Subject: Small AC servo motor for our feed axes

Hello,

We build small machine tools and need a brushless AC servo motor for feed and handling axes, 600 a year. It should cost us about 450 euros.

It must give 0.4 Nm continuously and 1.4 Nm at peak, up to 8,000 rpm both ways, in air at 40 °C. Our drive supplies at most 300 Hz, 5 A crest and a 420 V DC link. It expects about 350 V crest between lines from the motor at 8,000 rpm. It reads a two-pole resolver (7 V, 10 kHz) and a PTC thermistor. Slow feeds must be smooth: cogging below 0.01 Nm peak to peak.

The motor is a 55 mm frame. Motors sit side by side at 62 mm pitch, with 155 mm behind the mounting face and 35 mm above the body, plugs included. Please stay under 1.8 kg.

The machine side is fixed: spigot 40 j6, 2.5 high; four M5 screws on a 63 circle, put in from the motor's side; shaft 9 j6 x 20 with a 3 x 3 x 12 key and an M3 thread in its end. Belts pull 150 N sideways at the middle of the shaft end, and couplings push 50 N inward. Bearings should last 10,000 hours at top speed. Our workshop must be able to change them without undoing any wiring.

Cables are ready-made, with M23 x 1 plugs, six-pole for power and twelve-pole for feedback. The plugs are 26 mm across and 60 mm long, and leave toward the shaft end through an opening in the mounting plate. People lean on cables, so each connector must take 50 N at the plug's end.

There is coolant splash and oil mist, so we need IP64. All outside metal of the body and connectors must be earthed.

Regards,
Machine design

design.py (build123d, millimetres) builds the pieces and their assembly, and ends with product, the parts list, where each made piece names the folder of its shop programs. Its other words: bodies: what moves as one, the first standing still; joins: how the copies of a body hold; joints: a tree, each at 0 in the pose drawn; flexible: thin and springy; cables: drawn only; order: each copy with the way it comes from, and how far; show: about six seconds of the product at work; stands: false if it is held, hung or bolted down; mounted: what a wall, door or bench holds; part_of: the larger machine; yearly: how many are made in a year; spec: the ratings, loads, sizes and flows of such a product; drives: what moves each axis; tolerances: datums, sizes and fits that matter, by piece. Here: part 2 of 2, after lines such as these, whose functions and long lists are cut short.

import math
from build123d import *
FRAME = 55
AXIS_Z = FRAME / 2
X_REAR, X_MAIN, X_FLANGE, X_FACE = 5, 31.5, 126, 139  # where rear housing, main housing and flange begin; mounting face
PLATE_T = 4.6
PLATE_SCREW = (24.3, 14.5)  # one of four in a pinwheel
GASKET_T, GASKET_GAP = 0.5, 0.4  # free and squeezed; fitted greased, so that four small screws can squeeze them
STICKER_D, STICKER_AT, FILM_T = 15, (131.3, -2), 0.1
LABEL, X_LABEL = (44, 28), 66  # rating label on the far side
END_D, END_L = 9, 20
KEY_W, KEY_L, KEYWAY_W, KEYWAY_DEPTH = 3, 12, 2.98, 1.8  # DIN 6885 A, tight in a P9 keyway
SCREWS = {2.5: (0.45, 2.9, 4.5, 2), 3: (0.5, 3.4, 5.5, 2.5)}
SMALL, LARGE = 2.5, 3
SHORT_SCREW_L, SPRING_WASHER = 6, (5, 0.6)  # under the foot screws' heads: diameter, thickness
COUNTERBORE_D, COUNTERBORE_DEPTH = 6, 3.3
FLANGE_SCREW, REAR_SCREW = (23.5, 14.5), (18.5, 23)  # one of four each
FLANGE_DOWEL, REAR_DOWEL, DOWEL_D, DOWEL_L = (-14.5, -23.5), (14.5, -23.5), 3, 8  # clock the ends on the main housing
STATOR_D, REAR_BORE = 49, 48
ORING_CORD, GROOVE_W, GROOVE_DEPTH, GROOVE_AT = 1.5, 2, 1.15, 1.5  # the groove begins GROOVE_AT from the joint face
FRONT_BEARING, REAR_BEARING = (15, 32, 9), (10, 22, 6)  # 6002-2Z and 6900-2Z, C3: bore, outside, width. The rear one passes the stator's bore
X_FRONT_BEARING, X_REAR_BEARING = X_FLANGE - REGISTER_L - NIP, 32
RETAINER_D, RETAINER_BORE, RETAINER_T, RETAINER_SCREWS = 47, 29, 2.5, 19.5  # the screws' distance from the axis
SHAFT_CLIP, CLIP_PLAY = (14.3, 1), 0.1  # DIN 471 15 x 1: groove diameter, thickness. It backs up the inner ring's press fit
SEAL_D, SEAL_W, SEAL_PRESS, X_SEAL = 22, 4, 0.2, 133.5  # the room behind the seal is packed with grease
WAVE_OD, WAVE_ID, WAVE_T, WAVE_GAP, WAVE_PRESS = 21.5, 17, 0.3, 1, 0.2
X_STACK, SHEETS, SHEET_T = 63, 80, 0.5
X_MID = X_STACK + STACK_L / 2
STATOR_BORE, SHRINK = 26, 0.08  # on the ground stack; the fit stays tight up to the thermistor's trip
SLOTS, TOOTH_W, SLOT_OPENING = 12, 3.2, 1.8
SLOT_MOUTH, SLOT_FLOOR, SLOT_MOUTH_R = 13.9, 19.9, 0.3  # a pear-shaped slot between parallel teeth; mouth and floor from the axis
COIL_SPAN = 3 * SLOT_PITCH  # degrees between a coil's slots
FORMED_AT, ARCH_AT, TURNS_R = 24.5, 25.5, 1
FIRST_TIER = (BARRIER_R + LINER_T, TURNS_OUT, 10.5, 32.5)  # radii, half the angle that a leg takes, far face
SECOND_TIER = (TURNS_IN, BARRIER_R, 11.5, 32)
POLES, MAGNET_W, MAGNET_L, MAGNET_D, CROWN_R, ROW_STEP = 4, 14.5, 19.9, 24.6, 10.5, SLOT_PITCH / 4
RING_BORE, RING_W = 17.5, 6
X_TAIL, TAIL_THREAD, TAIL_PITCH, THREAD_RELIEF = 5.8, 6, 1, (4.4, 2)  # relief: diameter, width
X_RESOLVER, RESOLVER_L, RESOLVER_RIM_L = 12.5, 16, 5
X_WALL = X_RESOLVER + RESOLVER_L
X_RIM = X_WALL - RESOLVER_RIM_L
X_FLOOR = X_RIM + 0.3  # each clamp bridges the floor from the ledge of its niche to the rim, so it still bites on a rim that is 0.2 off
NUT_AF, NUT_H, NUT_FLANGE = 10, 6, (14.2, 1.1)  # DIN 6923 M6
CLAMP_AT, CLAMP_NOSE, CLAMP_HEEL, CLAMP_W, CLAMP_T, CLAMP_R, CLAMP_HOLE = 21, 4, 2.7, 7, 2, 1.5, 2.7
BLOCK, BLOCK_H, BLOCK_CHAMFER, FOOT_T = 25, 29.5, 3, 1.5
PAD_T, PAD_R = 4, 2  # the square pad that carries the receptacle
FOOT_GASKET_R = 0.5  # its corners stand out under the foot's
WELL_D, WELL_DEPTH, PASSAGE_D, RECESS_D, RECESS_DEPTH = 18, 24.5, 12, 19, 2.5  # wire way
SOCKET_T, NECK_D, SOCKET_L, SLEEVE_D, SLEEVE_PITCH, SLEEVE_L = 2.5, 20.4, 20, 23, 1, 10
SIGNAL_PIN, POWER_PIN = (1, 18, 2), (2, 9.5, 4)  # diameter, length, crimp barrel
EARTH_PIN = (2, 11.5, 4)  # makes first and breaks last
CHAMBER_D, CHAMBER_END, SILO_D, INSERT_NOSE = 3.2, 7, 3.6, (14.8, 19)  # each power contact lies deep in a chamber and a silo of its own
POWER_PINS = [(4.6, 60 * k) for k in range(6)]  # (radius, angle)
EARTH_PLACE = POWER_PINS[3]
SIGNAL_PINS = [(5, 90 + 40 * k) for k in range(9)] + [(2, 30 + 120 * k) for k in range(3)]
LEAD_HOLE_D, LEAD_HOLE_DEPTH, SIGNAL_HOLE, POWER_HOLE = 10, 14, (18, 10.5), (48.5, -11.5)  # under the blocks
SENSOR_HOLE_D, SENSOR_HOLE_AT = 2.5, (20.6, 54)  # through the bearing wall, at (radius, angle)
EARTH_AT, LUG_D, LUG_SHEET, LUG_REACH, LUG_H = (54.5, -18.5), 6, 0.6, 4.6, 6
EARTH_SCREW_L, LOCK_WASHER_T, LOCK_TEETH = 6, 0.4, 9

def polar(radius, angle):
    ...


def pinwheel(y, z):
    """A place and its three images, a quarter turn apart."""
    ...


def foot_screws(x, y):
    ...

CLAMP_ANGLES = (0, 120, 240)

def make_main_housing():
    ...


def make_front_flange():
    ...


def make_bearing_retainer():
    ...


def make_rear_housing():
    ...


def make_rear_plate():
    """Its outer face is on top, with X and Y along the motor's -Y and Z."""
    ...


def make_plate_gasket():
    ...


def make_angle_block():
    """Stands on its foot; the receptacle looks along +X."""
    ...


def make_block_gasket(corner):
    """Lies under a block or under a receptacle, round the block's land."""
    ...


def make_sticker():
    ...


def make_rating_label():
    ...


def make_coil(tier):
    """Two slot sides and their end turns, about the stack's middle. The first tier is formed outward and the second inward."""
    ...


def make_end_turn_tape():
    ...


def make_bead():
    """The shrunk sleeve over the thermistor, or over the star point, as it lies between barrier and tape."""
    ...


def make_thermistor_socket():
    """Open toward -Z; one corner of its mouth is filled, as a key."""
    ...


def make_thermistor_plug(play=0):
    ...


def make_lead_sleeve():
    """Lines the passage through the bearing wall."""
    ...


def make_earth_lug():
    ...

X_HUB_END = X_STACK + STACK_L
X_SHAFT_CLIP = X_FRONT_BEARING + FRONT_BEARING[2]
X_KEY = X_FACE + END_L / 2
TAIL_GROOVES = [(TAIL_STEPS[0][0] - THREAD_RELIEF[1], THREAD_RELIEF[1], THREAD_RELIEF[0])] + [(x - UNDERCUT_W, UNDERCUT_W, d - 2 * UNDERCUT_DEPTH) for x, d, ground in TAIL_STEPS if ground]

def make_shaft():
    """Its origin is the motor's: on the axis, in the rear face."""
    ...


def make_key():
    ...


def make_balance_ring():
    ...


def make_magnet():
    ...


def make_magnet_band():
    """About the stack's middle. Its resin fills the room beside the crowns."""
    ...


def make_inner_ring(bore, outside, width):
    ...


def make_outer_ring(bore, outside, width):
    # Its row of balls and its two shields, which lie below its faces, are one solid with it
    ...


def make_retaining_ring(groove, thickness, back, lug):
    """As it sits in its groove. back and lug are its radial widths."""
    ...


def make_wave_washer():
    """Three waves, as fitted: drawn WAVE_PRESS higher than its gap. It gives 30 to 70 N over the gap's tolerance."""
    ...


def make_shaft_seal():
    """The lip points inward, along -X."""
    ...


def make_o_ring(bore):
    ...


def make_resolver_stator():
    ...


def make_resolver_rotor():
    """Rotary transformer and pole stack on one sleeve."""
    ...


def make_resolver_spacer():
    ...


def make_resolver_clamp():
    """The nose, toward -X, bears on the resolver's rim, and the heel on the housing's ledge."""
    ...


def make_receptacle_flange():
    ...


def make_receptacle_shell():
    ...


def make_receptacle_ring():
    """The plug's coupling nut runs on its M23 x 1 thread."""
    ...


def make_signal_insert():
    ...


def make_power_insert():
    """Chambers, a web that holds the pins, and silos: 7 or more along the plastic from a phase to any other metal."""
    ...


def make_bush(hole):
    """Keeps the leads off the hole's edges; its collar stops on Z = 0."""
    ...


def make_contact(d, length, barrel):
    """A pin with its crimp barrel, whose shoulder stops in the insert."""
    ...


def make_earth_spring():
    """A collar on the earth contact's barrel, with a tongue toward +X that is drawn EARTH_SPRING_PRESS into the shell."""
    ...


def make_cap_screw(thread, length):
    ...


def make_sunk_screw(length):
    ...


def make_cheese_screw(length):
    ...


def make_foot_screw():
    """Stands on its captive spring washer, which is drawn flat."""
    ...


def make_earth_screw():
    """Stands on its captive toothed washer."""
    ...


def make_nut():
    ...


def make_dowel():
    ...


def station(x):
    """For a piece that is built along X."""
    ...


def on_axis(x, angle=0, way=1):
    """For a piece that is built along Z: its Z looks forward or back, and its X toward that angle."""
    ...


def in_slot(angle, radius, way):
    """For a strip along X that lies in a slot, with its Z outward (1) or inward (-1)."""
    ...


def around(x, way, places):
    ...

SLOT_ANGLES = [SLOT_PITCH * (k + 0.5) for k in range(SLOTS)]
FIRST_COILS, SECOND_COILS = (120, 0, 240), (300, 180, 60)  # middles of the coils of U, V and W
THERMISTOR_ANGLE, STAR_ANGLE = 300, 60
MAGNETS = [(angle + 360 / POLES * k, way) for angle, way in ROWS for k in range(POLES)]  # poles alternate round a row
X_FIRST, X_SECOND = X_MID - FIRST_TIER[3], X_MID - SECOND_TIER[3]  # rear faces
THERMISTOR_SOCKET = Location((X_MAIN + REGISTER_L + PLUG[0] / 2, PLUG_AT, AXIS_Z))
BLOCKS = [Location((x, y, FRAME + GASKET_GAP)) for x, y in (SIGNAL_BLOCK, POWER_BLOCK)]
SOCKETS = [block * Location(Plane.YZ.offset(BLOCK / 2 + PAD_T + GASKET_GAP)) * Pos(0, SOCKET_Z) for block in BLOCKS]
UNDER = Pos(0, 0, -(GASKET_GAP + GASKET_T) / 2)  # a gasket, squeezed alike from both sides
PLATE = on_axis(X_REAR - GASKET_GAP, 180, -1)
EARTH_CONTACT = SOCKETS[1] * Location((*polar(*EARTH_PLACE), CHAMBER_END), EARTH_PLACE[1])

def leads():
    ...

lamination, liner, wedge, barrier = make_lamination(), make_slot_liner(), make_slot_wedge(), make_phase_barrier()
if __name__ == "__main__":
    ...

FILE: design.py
    first_coil, second_coil, magnet, balance_ring = make_coil(FIRST_TIER), make_coil(SECOND_TIER), make_magnet(), make_balance_ring()
    block, clamp, dowel = make_angle_block(), make_resolver_clamp(), make_dowel()
    foot_gasket, socket_gasket = make_block_gasket(FOOT_GASKET_R), make_block_gasket(PAD_R)
    socket_flange, socket_shell, socket_ring = make_receptacle_flange(), make_receptacle_shell(), make_receptacle_ring()
    signal_contact, power_contact = make_contact(*SIGNAL_PIN), make_contact(*POWER_PIN)
    short_screw, flange_screw, rear_screw, plate_screw = make_cap_screw(SMALL, SHORT_SCREW_L), make_cap_screw(LARGE, 16), make_cap_screw(LARGE, 30), make_sunk_screw(10)
    foot_screw, retainer_screw, cheese_screw = make_foot_screw(), make_sunk_screw(8), make_cheese_screw(SHORT_SCREW_L)
    lead_bush, passage_bush = make_bush(LEAD_HOLE_D), make_bush(PASSAGE_D)
    tape, x_groove = make_end_turn_tape(), GROOVE_AT + GROOVE_W / 2
    assembly = Compound(children=[
        station(X_MAIN) * make_main_housing(),  # Main housing-1
        station(X_FLANGE) * make_front_flange(),  # Front flange-1
        station(X_REAR) * make_rear_housing(),  # Rear housing-1
        PLATE * make_rear_plate(),  # Rear plate-1
        PLATE * UNDER * make_plate_gasket(),  # Plate gasket-1
        *[place * plate_screw for place in around(X_REAR - GASKET_GAP - PLATE_T, -1, pinwheel(*PLATE_SCREW))],  # Plate screw
        *[place * flange_screw for place in around(X_FACE - COUNTERBORE_DEPTH, 1, pinwheel(*FLANGE_SCREW))],  # Flange screw
        *[place * rear_screw for place in around(X_REAR + COUNTERBORE_DEPTH, -1, pinwheel(*REAR_SCREW))],  # Housing screw
        *[around(x - DOWEL_L / 2, 1, [place])[0] * dowel for x, place in ((X_FLANGE, FLANGE_DOWEL), (X_MAIN, REAR_DOWEL))],  # Dowel
        on_axis(X_FLANGE - x_groove) * make_o_ring(STATOR_D - 2 * ORING_CORD),  # Front O-ring-1
        on_axis(X_MAIN + x_groove) * make_o_ring(REAR_BORE - 2 * ORING_CORD),  # Rear O-ring-1
        *[on_axis(X_STACK + k * SHEET_T, SLOT_ANGLES[0]) * lamination for k in range(SHEETS)],  # Lamination
        *[in_slot(a, SLOT_FLOOR, -1) * liner for a in SLOT_ANGLES],  # Slot liner
        *[in_slot(a, SLOT_MOUTH, 1) * wedge for a in SLOT_ANGLES],  # Slot wedge
        *[on_axis(X_MID, a) * first_coil for a in FIRST_COILS],  # First tier coil
        *[on_axis(X_MID, a) * second_coil for a in SECOND_COILS],  # Second tier coil
        *[on_axis(X_MID + way * FORMED_AT, 0, way) * barrier for way in (-1, 1)],  # Phase barrier
        *[on_axis(X_MID + way * FORMED_AT, 0, way) * tape for way in (-1, 1)],  # End turn tape
        on_axis(X_FIRST, THERMISTOR_ANGLE) * make_bead(),  # Thermistor-1
        on_axis(X_FIRST, STAR_ANGLE) * make_bead(),  # Star point splice-1
        THERMISTOR_SOCKET * make_thermistor_socket(),  # Thermistor socket-1
        THERMISTOR_SOCKET * make_thermistor_plug(),  # Thermistor plug-1
        on_axis(X_FLOOR) * Pos(*polar(*SENSOR_HOLE_AT)) * make_lead_sleeve(),  # Lead sleeve-1
        station(0) * make_shaft(),  # Shaft-1
        Location((X_KEY, 0, AXIS_Z + END_D / 2 - KEYWAY_DEPTH)) * make_key(),  # Key-1
        *[on_axis(x) * balance_ring for x in (X_HUB_END, X_STACK - RING_W)],  # Balance ring
        *[on_axis(X_MID, a, way) * magnet for a, way in MAGNETS],  # Magnet
        on_axis(X_MID) * make_magnet_band(),  # Magnet band-1
        on_axis(X_FRONT_BEARING) * make_inner_ring(*FRONT_BEARING),  # Front bearing inner ring-1
        on_axis(X_FRONT_BEARING) * make_outer_ring(*FRONT_BEARING),  # Front bearing outer ring-1
        on_axis(X_REAR_BEARING) * make_inner_ring(*REAR_BEARING),  # Rear bearing inner ring-1
        on_axis(X_REAR_BEARING) * make_outer_ring(*REAR_BEARING),  # Rear bearing outer ring-1
        on_axis(X_FRONT_BEARING, 0, -1) * make_bearing_retainer(),  # Bearing retainer-1
        *[place * retainer_screw for place in around(X_FRONT_BEARING - RETAINER_T, -1, pinwheel(RETAINER_SCREWS, 0))],  # Retainer screw
        on_axis(X_SHAFT_CLIP, 90) * make_retaining_ring(*SHAFT_CLIP, 2.2, 3.6),  # Shaft retaining ring-1
        on_axis(X_REAR_BEARING - WAVE_GAP) * make_wave_washer(),  # Wave washer-1
        station(X_SEAL) * make_shaft_seal(),  # Shaft seal-1
        on_axis(X_WALL) * make_resolver_spacer(),  # Resolver spacer-1
        station(X_RESOLVER) * make_resolver_stator(),  # Resolver stator-1
        station(X_RESOLVER) * make_resolver_rotor(),  # Resolver rotor-1
        on_axis(X_RESOLVER, 0, -1) * make_nut(),  # Resolver nut-1
        *[on_axis(X_RIM, a, -1) * Pos(CLAMP_AT, 0) * clamp for a in CLAMP_ANGLES],  # Resolver clamp
        *[on_axis(X_RIM - CLAMP_T, a, -1) * Pos(CLAMP_AT, 0) * short_screw for a in CLAMP_ANGLES],  # Clamp screw
        *[place * block for place in BLOCKS],  # Angle block
        *[Location((x, y, FRAME)) * lead_bush for x, y in (SIGNAL_HOLE, POWER_HOLE)],  # Lead bush
        *[place * Pos(0, 0, -GASKET_GAP - RECESS_DEPTH) * passage_bush for place in SOCKETS],  # Passage bush
        *[place * UNDER * foot_gasket for place in BLOCKS],  # Block gasket
        *[place * UNDER * socket_gasket for place in SOCKETS],  # Receptacle gasket
        *[place * Pos(x, y, FOOT_T) * foot_screw for place in BLOCKS for x, y in foot_screws(0, 0)],  # Foot screw
        *[place * socket_flange for place in SOCKETS],  # Receptacle flange
        *[place * socket_shell for place in SOCKETS],  # Receptacle shell
        *[place * Pos(0, 0, SOCKET_L - SLEEVE_L) * socket_ring for place in SOCKETS],  # Receptacle ring
        *[place * Pos(x, y, SOCKET_T) * cheese_screw for place in SOCKETS for x, y in foot_screws(0, 0)],  # Receptacle screw
        SOCKETS[0] * make_signal_insert(),  # Signal insert-1
        SOCKETS[1] * make_power_insert(),  # Power insert-1
        *[SOCKETS[0] * Pos(*polar(*pin)) * signal_contact for pin in SIGNAL_PINS],  # Signal contact
        *[SOCKETS[1] * Pos(*polar(*pin), CHAMBER_END) * power_contact for pin in POWER_PINS if pin != EARTH_PLACE],  # Power contact
        EARTH_CONTACT * make_contact(*EARTH_PIN),  # Earth contact-1
        EARTH_CONTACT * make_earth_spring(),  # Earth spring-1
        Location((*EARTH_AT, FRAME)) * make_earth_lug(),  # Earth lug-1
        Location((*EARTH_AT, FRAME + LUG_SHEET)) * make_earth_screw(),  # Earth screw-1
        Location((*STICKER_AT, FRAME)) * make_sticker(),  # Sticker-1
        Location((X_LABEL, FRAME / 2, AXIS_Z), (-90, 0, 0)) * make_rating_label(),  # Rating label-1
    ])


def copies(name, last, first=1):
    return [f"{name}-{k}" for k in range(first, last + 1)]


def put(names, way, travel):
    return {"put": [names] if isinstance(names, str) else names, "from": way, "travel": travel}


def wound(name):
    return {"put": [name], "in_place": "wound"}


def receptacle_steps(k, kind, *contacts):
    """The leads are drawn through bushes and block first. Their contacts are crimped on outside it and clicked into the receptacle, which then goes on."""
    return [put(f"Lead bush-{k}", ABOVE, 10), put(f"Block gasket-{k}", ABOVE, 40), put(f"Angle block-{k}", ABOVE, 40),
            put(copies("Foot screw", 4 * k, 4 * k - 3), ABOVE, 40), put(f"Passage bush-{k}", FRONT, 12), put(f"Receptacle gasket-{k}", FRONT, 10),
            {"group": f"{kind} receptacle", "steps": [{"put": [f"Receptacle {part}-{k}" for part in ("flange", "shell", "ring")]},
                                                      put(f"{kind} insert-1", BACK, 25), *[put(names, BACK, 25) for names in contacts]]},
            put(f"@{kind} receptacle", FRONT, 12), put(copies("Receptacle screw", 4 * k, 4 * k - 3), FRONT, 30)]


def slot_wedges(coils):
    return [f"Slot wedge-{k}" for k, coil in SLOT_COILS if coil in coils]


FRONT, BACK, ABOVE = [1, 0, 0], [-1, 0, 0], [0, 0, 1]
PAINT, BLACK = "#6a6c70 paint", "blackened steel"
WIRE = "enamelled copper wire 0.3, grade 2, class H, 120 turns"
RESOLVER = "frameless resolver size 15, two poles, 7 V 10 kHz, 20,000 rpm"
RECEPTACLE = "round receptacle housing M23 x 1 with flange 25 x 25, IP67"
EARTH_UNIT = "leading earth pin contact 2 mm, crimp, with earthing spring"
PLUG_UNIT = "keyed two-pole plug and socket, 1.5 pitch, 150 C"
COILS = copies("First tier coil", 3) + copies("Second tier coil", 3)
SLOT_COILS = [(k, coil) for k, a in enumerate(SLOT_ANGLES, 1) for coil, middle in zip(COILS, FIRST_COILS + SECOND_COILS) if (a - middle) % 360 in (COIL_SPAN / 2, 360 - COIL_SPAN / 2)]

product = {
    "name": "Brushless AC servo motor, 55 mm frame",
    "yearly": 600,
    "pieces": {
        "Main housing": {"folder": "main_housing", "material": "aluminium 6063-T6", "finish": PAINT},
        "Front flange": {"folder": "front_flange", "material": "aluminium 6061-T6", "finish": PAINT},
        "Rear housing": {"folder": "rear_housing", "material": "aluminium 6061-T6", "finish": PAINT},
        "Rear plate": {"folder": "rear_plate", "material": "aluminium 6061-T6", "finish": PAINT},
        "Angle block": {"folder": "angle_block", "material": "aluminium 6061-T6", "finish": PAINT},
        "Plate gasket": {"folder": "plate_gasket", "material": "rubber NBR", "finish": "black rubber"},
        "Block gasket": {"folder": "block_gasket", "material": "rubber NBR", "finish": "black rubber"},
        "Receptacle gasket": {"folder": "receptacle_gasket", "material": "rubber NBR", "finish": "black rubber"},
        "Lamination": {"folder": "lamination", "material": "electrical steel M400-50A", "finish": "steel"},
        "Slot liner": {"folder": "slot_liner", "material": "PET", "finish": "white plastic"},
        "Slot wedge": {"folder": "slot_wedge", "material": "PET", "finish": "white plastic"},
        "Phase barrier": {"folder": "phase_barrier", "material": "PET", "finish": "white plastic"},
        "Shaft": {"folder": "shaft", "material": "steel C45", "finish": "steel",
                  "threads": [{"male": True, "d": TAIL_THREAD, "pitch": TAIL_PITCH, "from": [X_TAIL, 0, 0], "to": [TAIL_GROOVES[0][0], 0, 0]}]},
        "Bearing retainer": {"folder": "bearing_retainer", "material": "mild steel S235", "finish": "zinc steel"},
        "Balance ring": {"folder": "balance_ring", "material": "brass C360", "finish": "brass"},
        "Resolver spacer": {"folder": "resolver_spacer", "material": "stainless steel 303", "finish": "stainless steel"},
        "Resolver clamp": {"folder": "resolver_clamp", "material": "stainless steel 304", "finish": "stainless steel"},
        "First tier coil": {"bought": WIRE, "material": "copper", "finish": "copper", "grams": 14},
        "Second tier coil": {"bought": WIRE, "material": "copper", "finish": "copper", "grams": 13},
        "End turn tape": {"bought": "glass cloth tape 9 wide, class H", "material": "fabric", "finish": "white plastic", "grams": 0.6},
        "Thermistor": {"bought": "PTC thermistor 120 C, DIN 44081, sleeved", "finish": "blue plastic", "grams": 0.3},
        "Thermistor socket": {"bought": PLUG_UNIT, "material": "PPS-GF40", "finish": "white plastic", "grams": 0.25},
        "Thermistor plug": {"bought": PLUG_UNIT, "material": "PPS-GF40", "finish": "white plastic", "grams": 0.2},
        "Lead sleeve": {"bought": "silicone glass sleeving, 2 bore, class H", "material": "silicone", "finish": "white plastic", "grams": 0.03},
        "Star point splice": {"bought": "insulated closed-end crimp splice 0.5 mm2", "finish": "white plastic", "grams": 0.3},
        "Magnet": {"bought": "NdFeB loaf magnet N42UH 14.5 x 4 x 19.9, crown R10.5, nickel plated", "finish": "nickel", "grams": 6.6},
        "Magnet band": {"bought": "aramid cord (roving), wound wet with epoxy resin", "material": "cord", "finish": "#c9a63c plastic", "grams": 2.1},
        "Key": {"bought": "parallel key DIN 6885 A 3x3x12", "material": "steel C45", "finish": "steel", "grams": 0.8},
        "Front bearing inner ring": {"bought": "BEARING 6002"},
        "Front bearing outer ring": {"bought": "BEARING 6002"},
        "Rear bearing inner ring": {"bought": "BEARING 6900"},
        "Rear bearing outer ring": {"bought": "BEARING 6900"},
        "Shaft retaining ring": {"bought": "circlip DIN 471 15x1", "material": "spring steel", "finish": BLACK, "grams": 0.7, "flexible": True},
        "Wave washer": {"bought": "wave spring washer 21.5 x 17 x 0.3 for a 22 mm bearing, 1.7 free, 50 N at 1.0", "material": "spring steel", "finish": BLACK, "grams": 0.4, "flexible": True},
        "Shaft seal": {"bought": "radial shaft seal 14x22x4 FKM", "material": "rubber FKM", "finish": "#5a3a2c rubber", "grams": 2},
        "Front O-ring": {"bought": "ORING 46x1.5"},
        "Rear O-ring": {"bought": "ORING 45x1.5"},
        "Resolver stator": {"bought": RESOLVER, "material": "steel", "finish": "steel", "grams": 62},
        "Resolver rotor": {"bought": RESOLVER, "material": "steel", "finish": "copper", "grams": 22},
        "Resolver nut": {"bought": "serrated flange nut DIN 6923 M6", "material": "steel", "finish": "zinc steel", "grams": 3.3,
                         "threads": [{"male": False, "d": TAIL_THREAD, "pitch": TAIL_PITCH, "from": [0, 0, 0], "to": [0, 0, NUT_H]}]},
        "Receptacle flange": {"bought": RECEPTACLE, "material": "zinc", "finish": PAINT, "grams": 5},
        "Receptacle shell": {"bought": RECEPTACLE, "material": "brass", "finish": "nickel", "grams": 18},
        "Receptacle ring": {"bought": RECEPTACLE, "material": "brass", "finish": "#d9c3a0 brass", "grams": 7.3,
                            "threads": [{"male": True, "d": SLEEVE_D, "pitch": SLEEVE_PITCH, "from": [0, 0, 0], "to": [0, 0, SLEEVE_L]}]},
        "Signal insert": {"bought": "connector insert, 12 poles", "material": "PBT-GF30 V0", "finish": "black plastic", "grams": 3},
        "Power insert": {"bought": "connector insert, 6 poles, 630 V", "material": "PBT-GF30 V0", "finish": "black plastic", "grams": 4.5},
        "Signal contact": {"bought": "crimp pin contact 1 mm, 8 A", "material": "brass", "finish": "gold", "grams": 0.15},
        "Power contact": {"bought": "crimp pin contact 2 mm, 20 A", "material": "brass", "finish": "gold", "grams": 0.4},
        "Earth contact": {"bought": EARTH_UNIT, "material": "brass", "finish": "gold", "grams": 0.45},
        "Earth spring": {"bought": EARTH_UNIT, "material": "phosphor bronze", "finish": "tin", "grams": 0.06, "flexible": True},
        "Lead bush": {"bought": "barbed cable bush 10 x 6, heat-stabilised nylon", "material": "PA6", "finish": "white plastic", "grams": 0.1},
        "Passage bush": {"bought": "barbed cable bush 12 x 6, heat-stabilised nylon", "material": "PA6", "finish": "white plastic", "grams": 0.12},
        "Earth lug": {"bought": "ring terminal M3, 0.5 mm2, bent 90 degrees", "material": "copper", "finish": "tin", "grams": 0.4},
        "Earth screw": {"bought": "socket screw M3x6 with captive toothed lock washer", "material": "steel", "finish": "zinc steel", "grams": 0.8,
                        "threads": [{"male": True, "d": LARGE, "pitch": SCREWS[LARGE][0], "from": [0, 0, 0], "to": [0, 0, LOCK_WASHER_T - EARTH_SCREW_L]}]},
        "Flange screw": {"bought": "ISO4762 M3x16", "finish": BLACK},
        "Housing screw": {"bought": "ISO4762 M3x30", "finish": BLACK},
        "Plate screw": {"bought": "ISO10642 M2.5x10", "finish": BLACK},
        "Retainer screw": {"bought": "ISO10642 M2.5x8", "finish": BLACK},
        "Foot screw": {"bought": "socket screw M2.5x6 with captive spring washer", "material": "steel", "finish": BLACK, "grams": 0.5,
                       "threads": [{"male": True, "d": SMALL, "pitch": SCREWS[SMALL][0], "from": [0, 0, 0], "to": [0, 0, SPRING_WASHER[1] - SHORT_SCREW_L]}]},
        "Receptacle screw": {"bought": "cheese head screw ISO 7048 M2.5x6", "material": "steel", "finish": "zinc steel", "grams": 0.4,
                             "threads": [{"male": True, "d": SMALL, "pitch": SCREWS[SMALL][0], "from": [0, 0, 0], "to": [0, 0, -SHORT_SCREW_L]}]},
        "Clamp screw": {"bought": "ISO4762 M2.5x6", "finish": BLACK},
        "Dowel": {"bought": "ISO2338 3x8"},
        "Sticker": {"bought": "self-adhesive film label, 15 round", "material": "PET", "finish": "white plastic", "grams": 0.03},
        "Rating label": {"bought": "self-adhesive foil label 44 x 28", "material": "PET", "finish": "aluminium", "grams": 0.2},
    },
    "bodies": {
        "frame": ["Main housing-1"],
        "rotor": ["Shaft-1", "Key-1", *copies("Balance ring", 2), *copies("Magnet", 2 * POLES), "Magnet band-1", "Front bearing inner ring-1",
                  "Rear bearing inner ring-1", "Shaft retaining ring-1", "Resolver spacer-1", "Resolver rotor-1", "Resolver nut-1"],
    },
    "joins": [
        *[[f"Lamination-{k}", f"Lamination-{k + 1}", "weld"] for k in range(1, SHEETS)],
        *[[name, "Main housing-1", "press"] for name in copies("Lamination", SHEETS, 4)],
        # Impregnating resin bonds stack, winding and insulation throughout
        *[[f"Slot {strip}-{k}", coil, "glue"] for k, coil in SLOT_COILS for strip in ("liner", "wedge")],
        *[[name, f"Lamination-{SHEETS // 2}", "glue"] for name in copies("Slot liner", SLOTS)],
        *[[name, coil, "glue"] for name in copies("Phase barrier", 2) for coil in (COILS[0], COILS[3])],
        *[[name, coil, "glue"] for name in copies("End turn tape", 2) for coil in COILS[:3]],
        ["Thermistor-1", "Phase barrier-1", "glue"], ["Star point splice-1", "Phase barrier-1", "glue"],
        ["Thermistor socket-1", "Rear housing-1", "glue"], ["Lead sleeve-1", "Rear housing-1", "glue"],
        ["Key-1", "Shaft-1", "press"],
        *[[name, "Shaft-1", "press"] for name in copies("Balance ring", 2)],
        *[[name, other, "glue"] for name in copies("Magnet", 2 * POLES) for other in ("Shaft-1", "Magnet band-1")],
        ["Front bearing inner ring-1", "Shaft-1", "press"], ["Rear bearing inner ring-1", "Shaft-1", "press"],
        ["Shaft retaining ring-1", "Shaft-1", "snap"],
        ["Shaft seal-1", "Front flange-1", "press"],
        *[[name, "Main housing-1", "press"] for name in copies("Dowel", 2)],
        ["Signal insert-1", "Receptacle shell-1", "press"], ["Power insert-1", "Receptacle shell-2", "press"],
        *[[name, "Signal insert-1", "press"] for name in copies("Signal contact", len(SIGNAL_PINS))],
        *[[name, "Power insert-1", "press"] for name in [*copies("Power contact", len(POWER_PINS) - 1), "Earth contact-1"]],
        ["Lead bush-1", "Rear housing-1", "press"], ["Lead bush-2", "Main housing-1", "press"],
        *[[f"Passage bush-{k}", f"Angle block-{k}", "press"] for k in (1, 2)],
        # Medium thread locker, which a key still undoes, locks these threads; the foot screws go in dry, on their spring washers
        *[[name, "Main housing-1", "glue"] for name in copies("Flange screw", 4) + copies("Housing screw", 4)],
        *[[name, "Rear housing-1", "glue"] for name in copies("Plate screw", 4) + copies("Clamp screw", 3)],
        *[[name, "Front flange-1", "glue"] for name in copies("Retainer screw", 4)],
        *[[name, f"Angle block-{k}", "glue"] for k in (1, 2) for name in copies("Receptacle screw", 4 * k, 4 * k - 3)],
        ["Resolver nut-1", "Shaft-1", "glue"],
        ["Sticker-1", "Front flange-1", "glue"], ["Sticker-1", "Main housing-1", "glue"], ["Rating label-1", "Main housing-1", "glue"],
    ],
    "joints": [{"name": "shaft", "type": "hinge", "on": "frame", "moves": "rotor", "at": [X_FRONT_BEARING + FRONT_BEARING[2] / 2, 0, AXIS_Z], "axis": [1, 0, 0]}],
    # Direct drive to 8,000 rpm, 0.5 Nm an ampere rms: 0.4 Nm at 0.8 A, and 1.4 Nm at 3.1 A (4.4 A crest), where the teeth saturate.
    "drives": [{"joint": "shaft", "by": [f"Lamination-{SHEETS // 2}", "Magnet-1"], "rated": 0.4, "peak": 1.4, "speed": 48000, "brake": False}],

    # Supply: the outside drive, which holds the fuse and the overcurrent trip, gives three phases of 0.8 A steady and 4.4 A crest, and 7 V at 10 kHz, 50 mA, for the resolver.
    # At 8,000 rpm the winding generates 350 V crest between lines, and rated torque there wants a link of 380 V.
    # Motor: power pins 1, 2 and 5 -> U, V, W (0.34 mm2) -> two coils each -> star point; 20 ohms between lines. Pins 3 and 6 are for a brake, which this version lacks.
    # Earth: pin 4, which leads by 2 -> its spring -> power receptacle; pin 4 -> lug on the main housing -> flange and rear housing by bare joint faces,
    # and plate, blocks and receptacles by the bare lands inside their gaskets.
    # Resolver: signal pins 2 and 1 excitation, 3 and 9 cosine, 4 and 8 sine -> the drive's resolver input.
    # Thermistor: plug on the bearing wall -> signal pins 5 and 6 -> the drive's temperature input. It trips at 120 C, so the insulation is worked below class B's 130 C;
    # at rated torque and top speed, on its flange in 40 C air, the winding comes to about 105 C. The stop button acts on the drive, which cuts the three phases.
    "cables": leads(),
    "order": [
        {"group": "stator", "steps": [
            {"put": ["Lamination-1"]}, *[put(name, FRONT, 5) for name in copies("Lamination", SHEETS, 2)],
            put(copies("Slot liner", SLOTS), FRONT, 50), put(slot_wedges(COILS[:3]), FRONT, 50), *map(wound, COILS[:3]),
            put("Phase barrier-1", BACK, 15), put("Phase barrier-2", FRONT, 15), put(slot_wedges(COILS[3:]), FRONT, 60), *map(wound, COILS[3:]),
            put(["Thermistor-1", "Star point splice-1"], BACK, 10), *map(wound, copies("End turn tape", 2))]},
        {"put": ["Main housing-1"]}, put("@stator", FRONT, 85), put("Dowel-1", FRONT, 10), put("Dowel-2", BACK, 10),
        # The thermistor is plugged in as the rear housing is offered up, and its slack is laced back through the stator's open bore
        {"group": "rear end", "steps": [{"put": ["Rear housing-1"]}, put("Wave washer-1", FRONT, 15), put("Rear O-ring-1", FRONT, 12), put("Lead sleeve-1", FRONT, 20),
                                        put(["Thermistor socket-1", "Thermistor plug-1"], FRONT, 10)]},
        put("@rear end", BACK, 40), put(copies("Housing screw", 4), BACK, 40),
        {"group": "rotor", "steps": [
            {"put": ["Shaft-1"]}, put("Balance ring-1", FRONT, 60), put("Balance ring-2", BACK, 65),
            *[put(f"Magnet-{k}", [0, *polar(1, a)], 10) for k, (a, _) in enumerate(MAGNETS, 1)], wound("Magnet band-1"),
            put(["Rear bearing inner ring-1", "Rear bearing outer ring-1"], BACK, 40), put("Bearing retainer-1", FRONT, 45),
            put(["Front bearing inner ring-1", "Front bearing outer ring-1"], FRONT, 45), put("Shaft retaining ring-1", FRONT, 35),
            {"group": "flange", "steps": [{"put": ["Front flange-1"]}, put("Front O-ring-1", BACK, 10)]},
            put("@flange", FRONT, 45), put(copies("Retainer screw", 4), BACK, 15)]},
        # The rotor goes in, and comes out for a bearing change, with both bearings on and no lead undone. It is held between the centres of a press,
        # whose lower centre reaches up through the rear housing, so that the magnets can't pull the band onto the teeth
        put("@rotor", FRONT, 130), put(copies("Flange screw", 4), FRONT, 25),
        # The commutation angle is set roughly by the resolver's rotor under its nut, and finely by its stator under the clamps, just before the plate goes on
        put("Resolver spacer-1", BACK, 32), put(["Resolver stator-1", "Resolver rotor-1"], BACK, 30), put("Resolver nut-1", BACK, 12),
        put(copies("Resolver clamp", 3), BACK, 25), put(copies("Clamp screw", 3), BACK, 30),
        put("Earth lug-1", ABOVE, 10), put("Earth screw-1", ABOVE, 15),
        *receptacle_steps(1, "Signal", copies("Signal contact", len(SIGNAL_PINS))),
        *receptacle_steps(2, "Power", copies("Power contact", len(POWER_PINS) - 1), ["Earth contact-1", "Earth spring-1"]),
        put("Plate gasket-1", BACK, 10), put("Rear plate-1", BACK, 10), put(copies("Plate screw", 4), BACK, 15),
        put("Shaft seal-1", FRONT, 30), put("Key-1", ABOVE, 10), put("Sticker-1", ABOVE, 5), put("Rating label-1", [0, 1, 0], 5),
    ],
    "show": [{"move": {"shaft": 90}, "seconds": 0.6}, {"move": {"shaft": 180}, "seconds": 0.6}, {"move": {"shaft": 270}, "seconds": 0.6},
             {"move": {"shaft": 1080}, "seconds": 2.2, "steady": True}, {"move": {"shaft": 0}, "seconds": 2}],
    # The shrink fit alone holds the stator, so both of its diameters are gauged
    "tolerances": {"Lamination": {"features": [{"at": [(STATOR_D + SHRINK) / 2, 0, SHEET_T / 2], "size": "js6"}]},
                   "Main housing": {"features": [{"at": [X_MID - X_MAIN, 0, STATOR_D / 2], "size": "JS7"}]}},
    "part_of": "machine tool", "stands": False, "mounted": ["Front flange-1"],  # it hangs from its flange in any attitude
    "spec": {"grams": 1500, "volts": 350, "watts": 335, "ip": 64, "mates": [["Front flange-1", "PCD 63"], ["Receptacle ring-1", "M23x1"], ["Receptacle ring-2", "M23x1"]],
             "loads": [{"joint": "shaft", "newton_metres": 1.4}, {"on": "Shaft-1", "newtons": 158, "way": [-1, 0, -3], "at": [X_KEY, 0, AXIS_Z]}]},
}
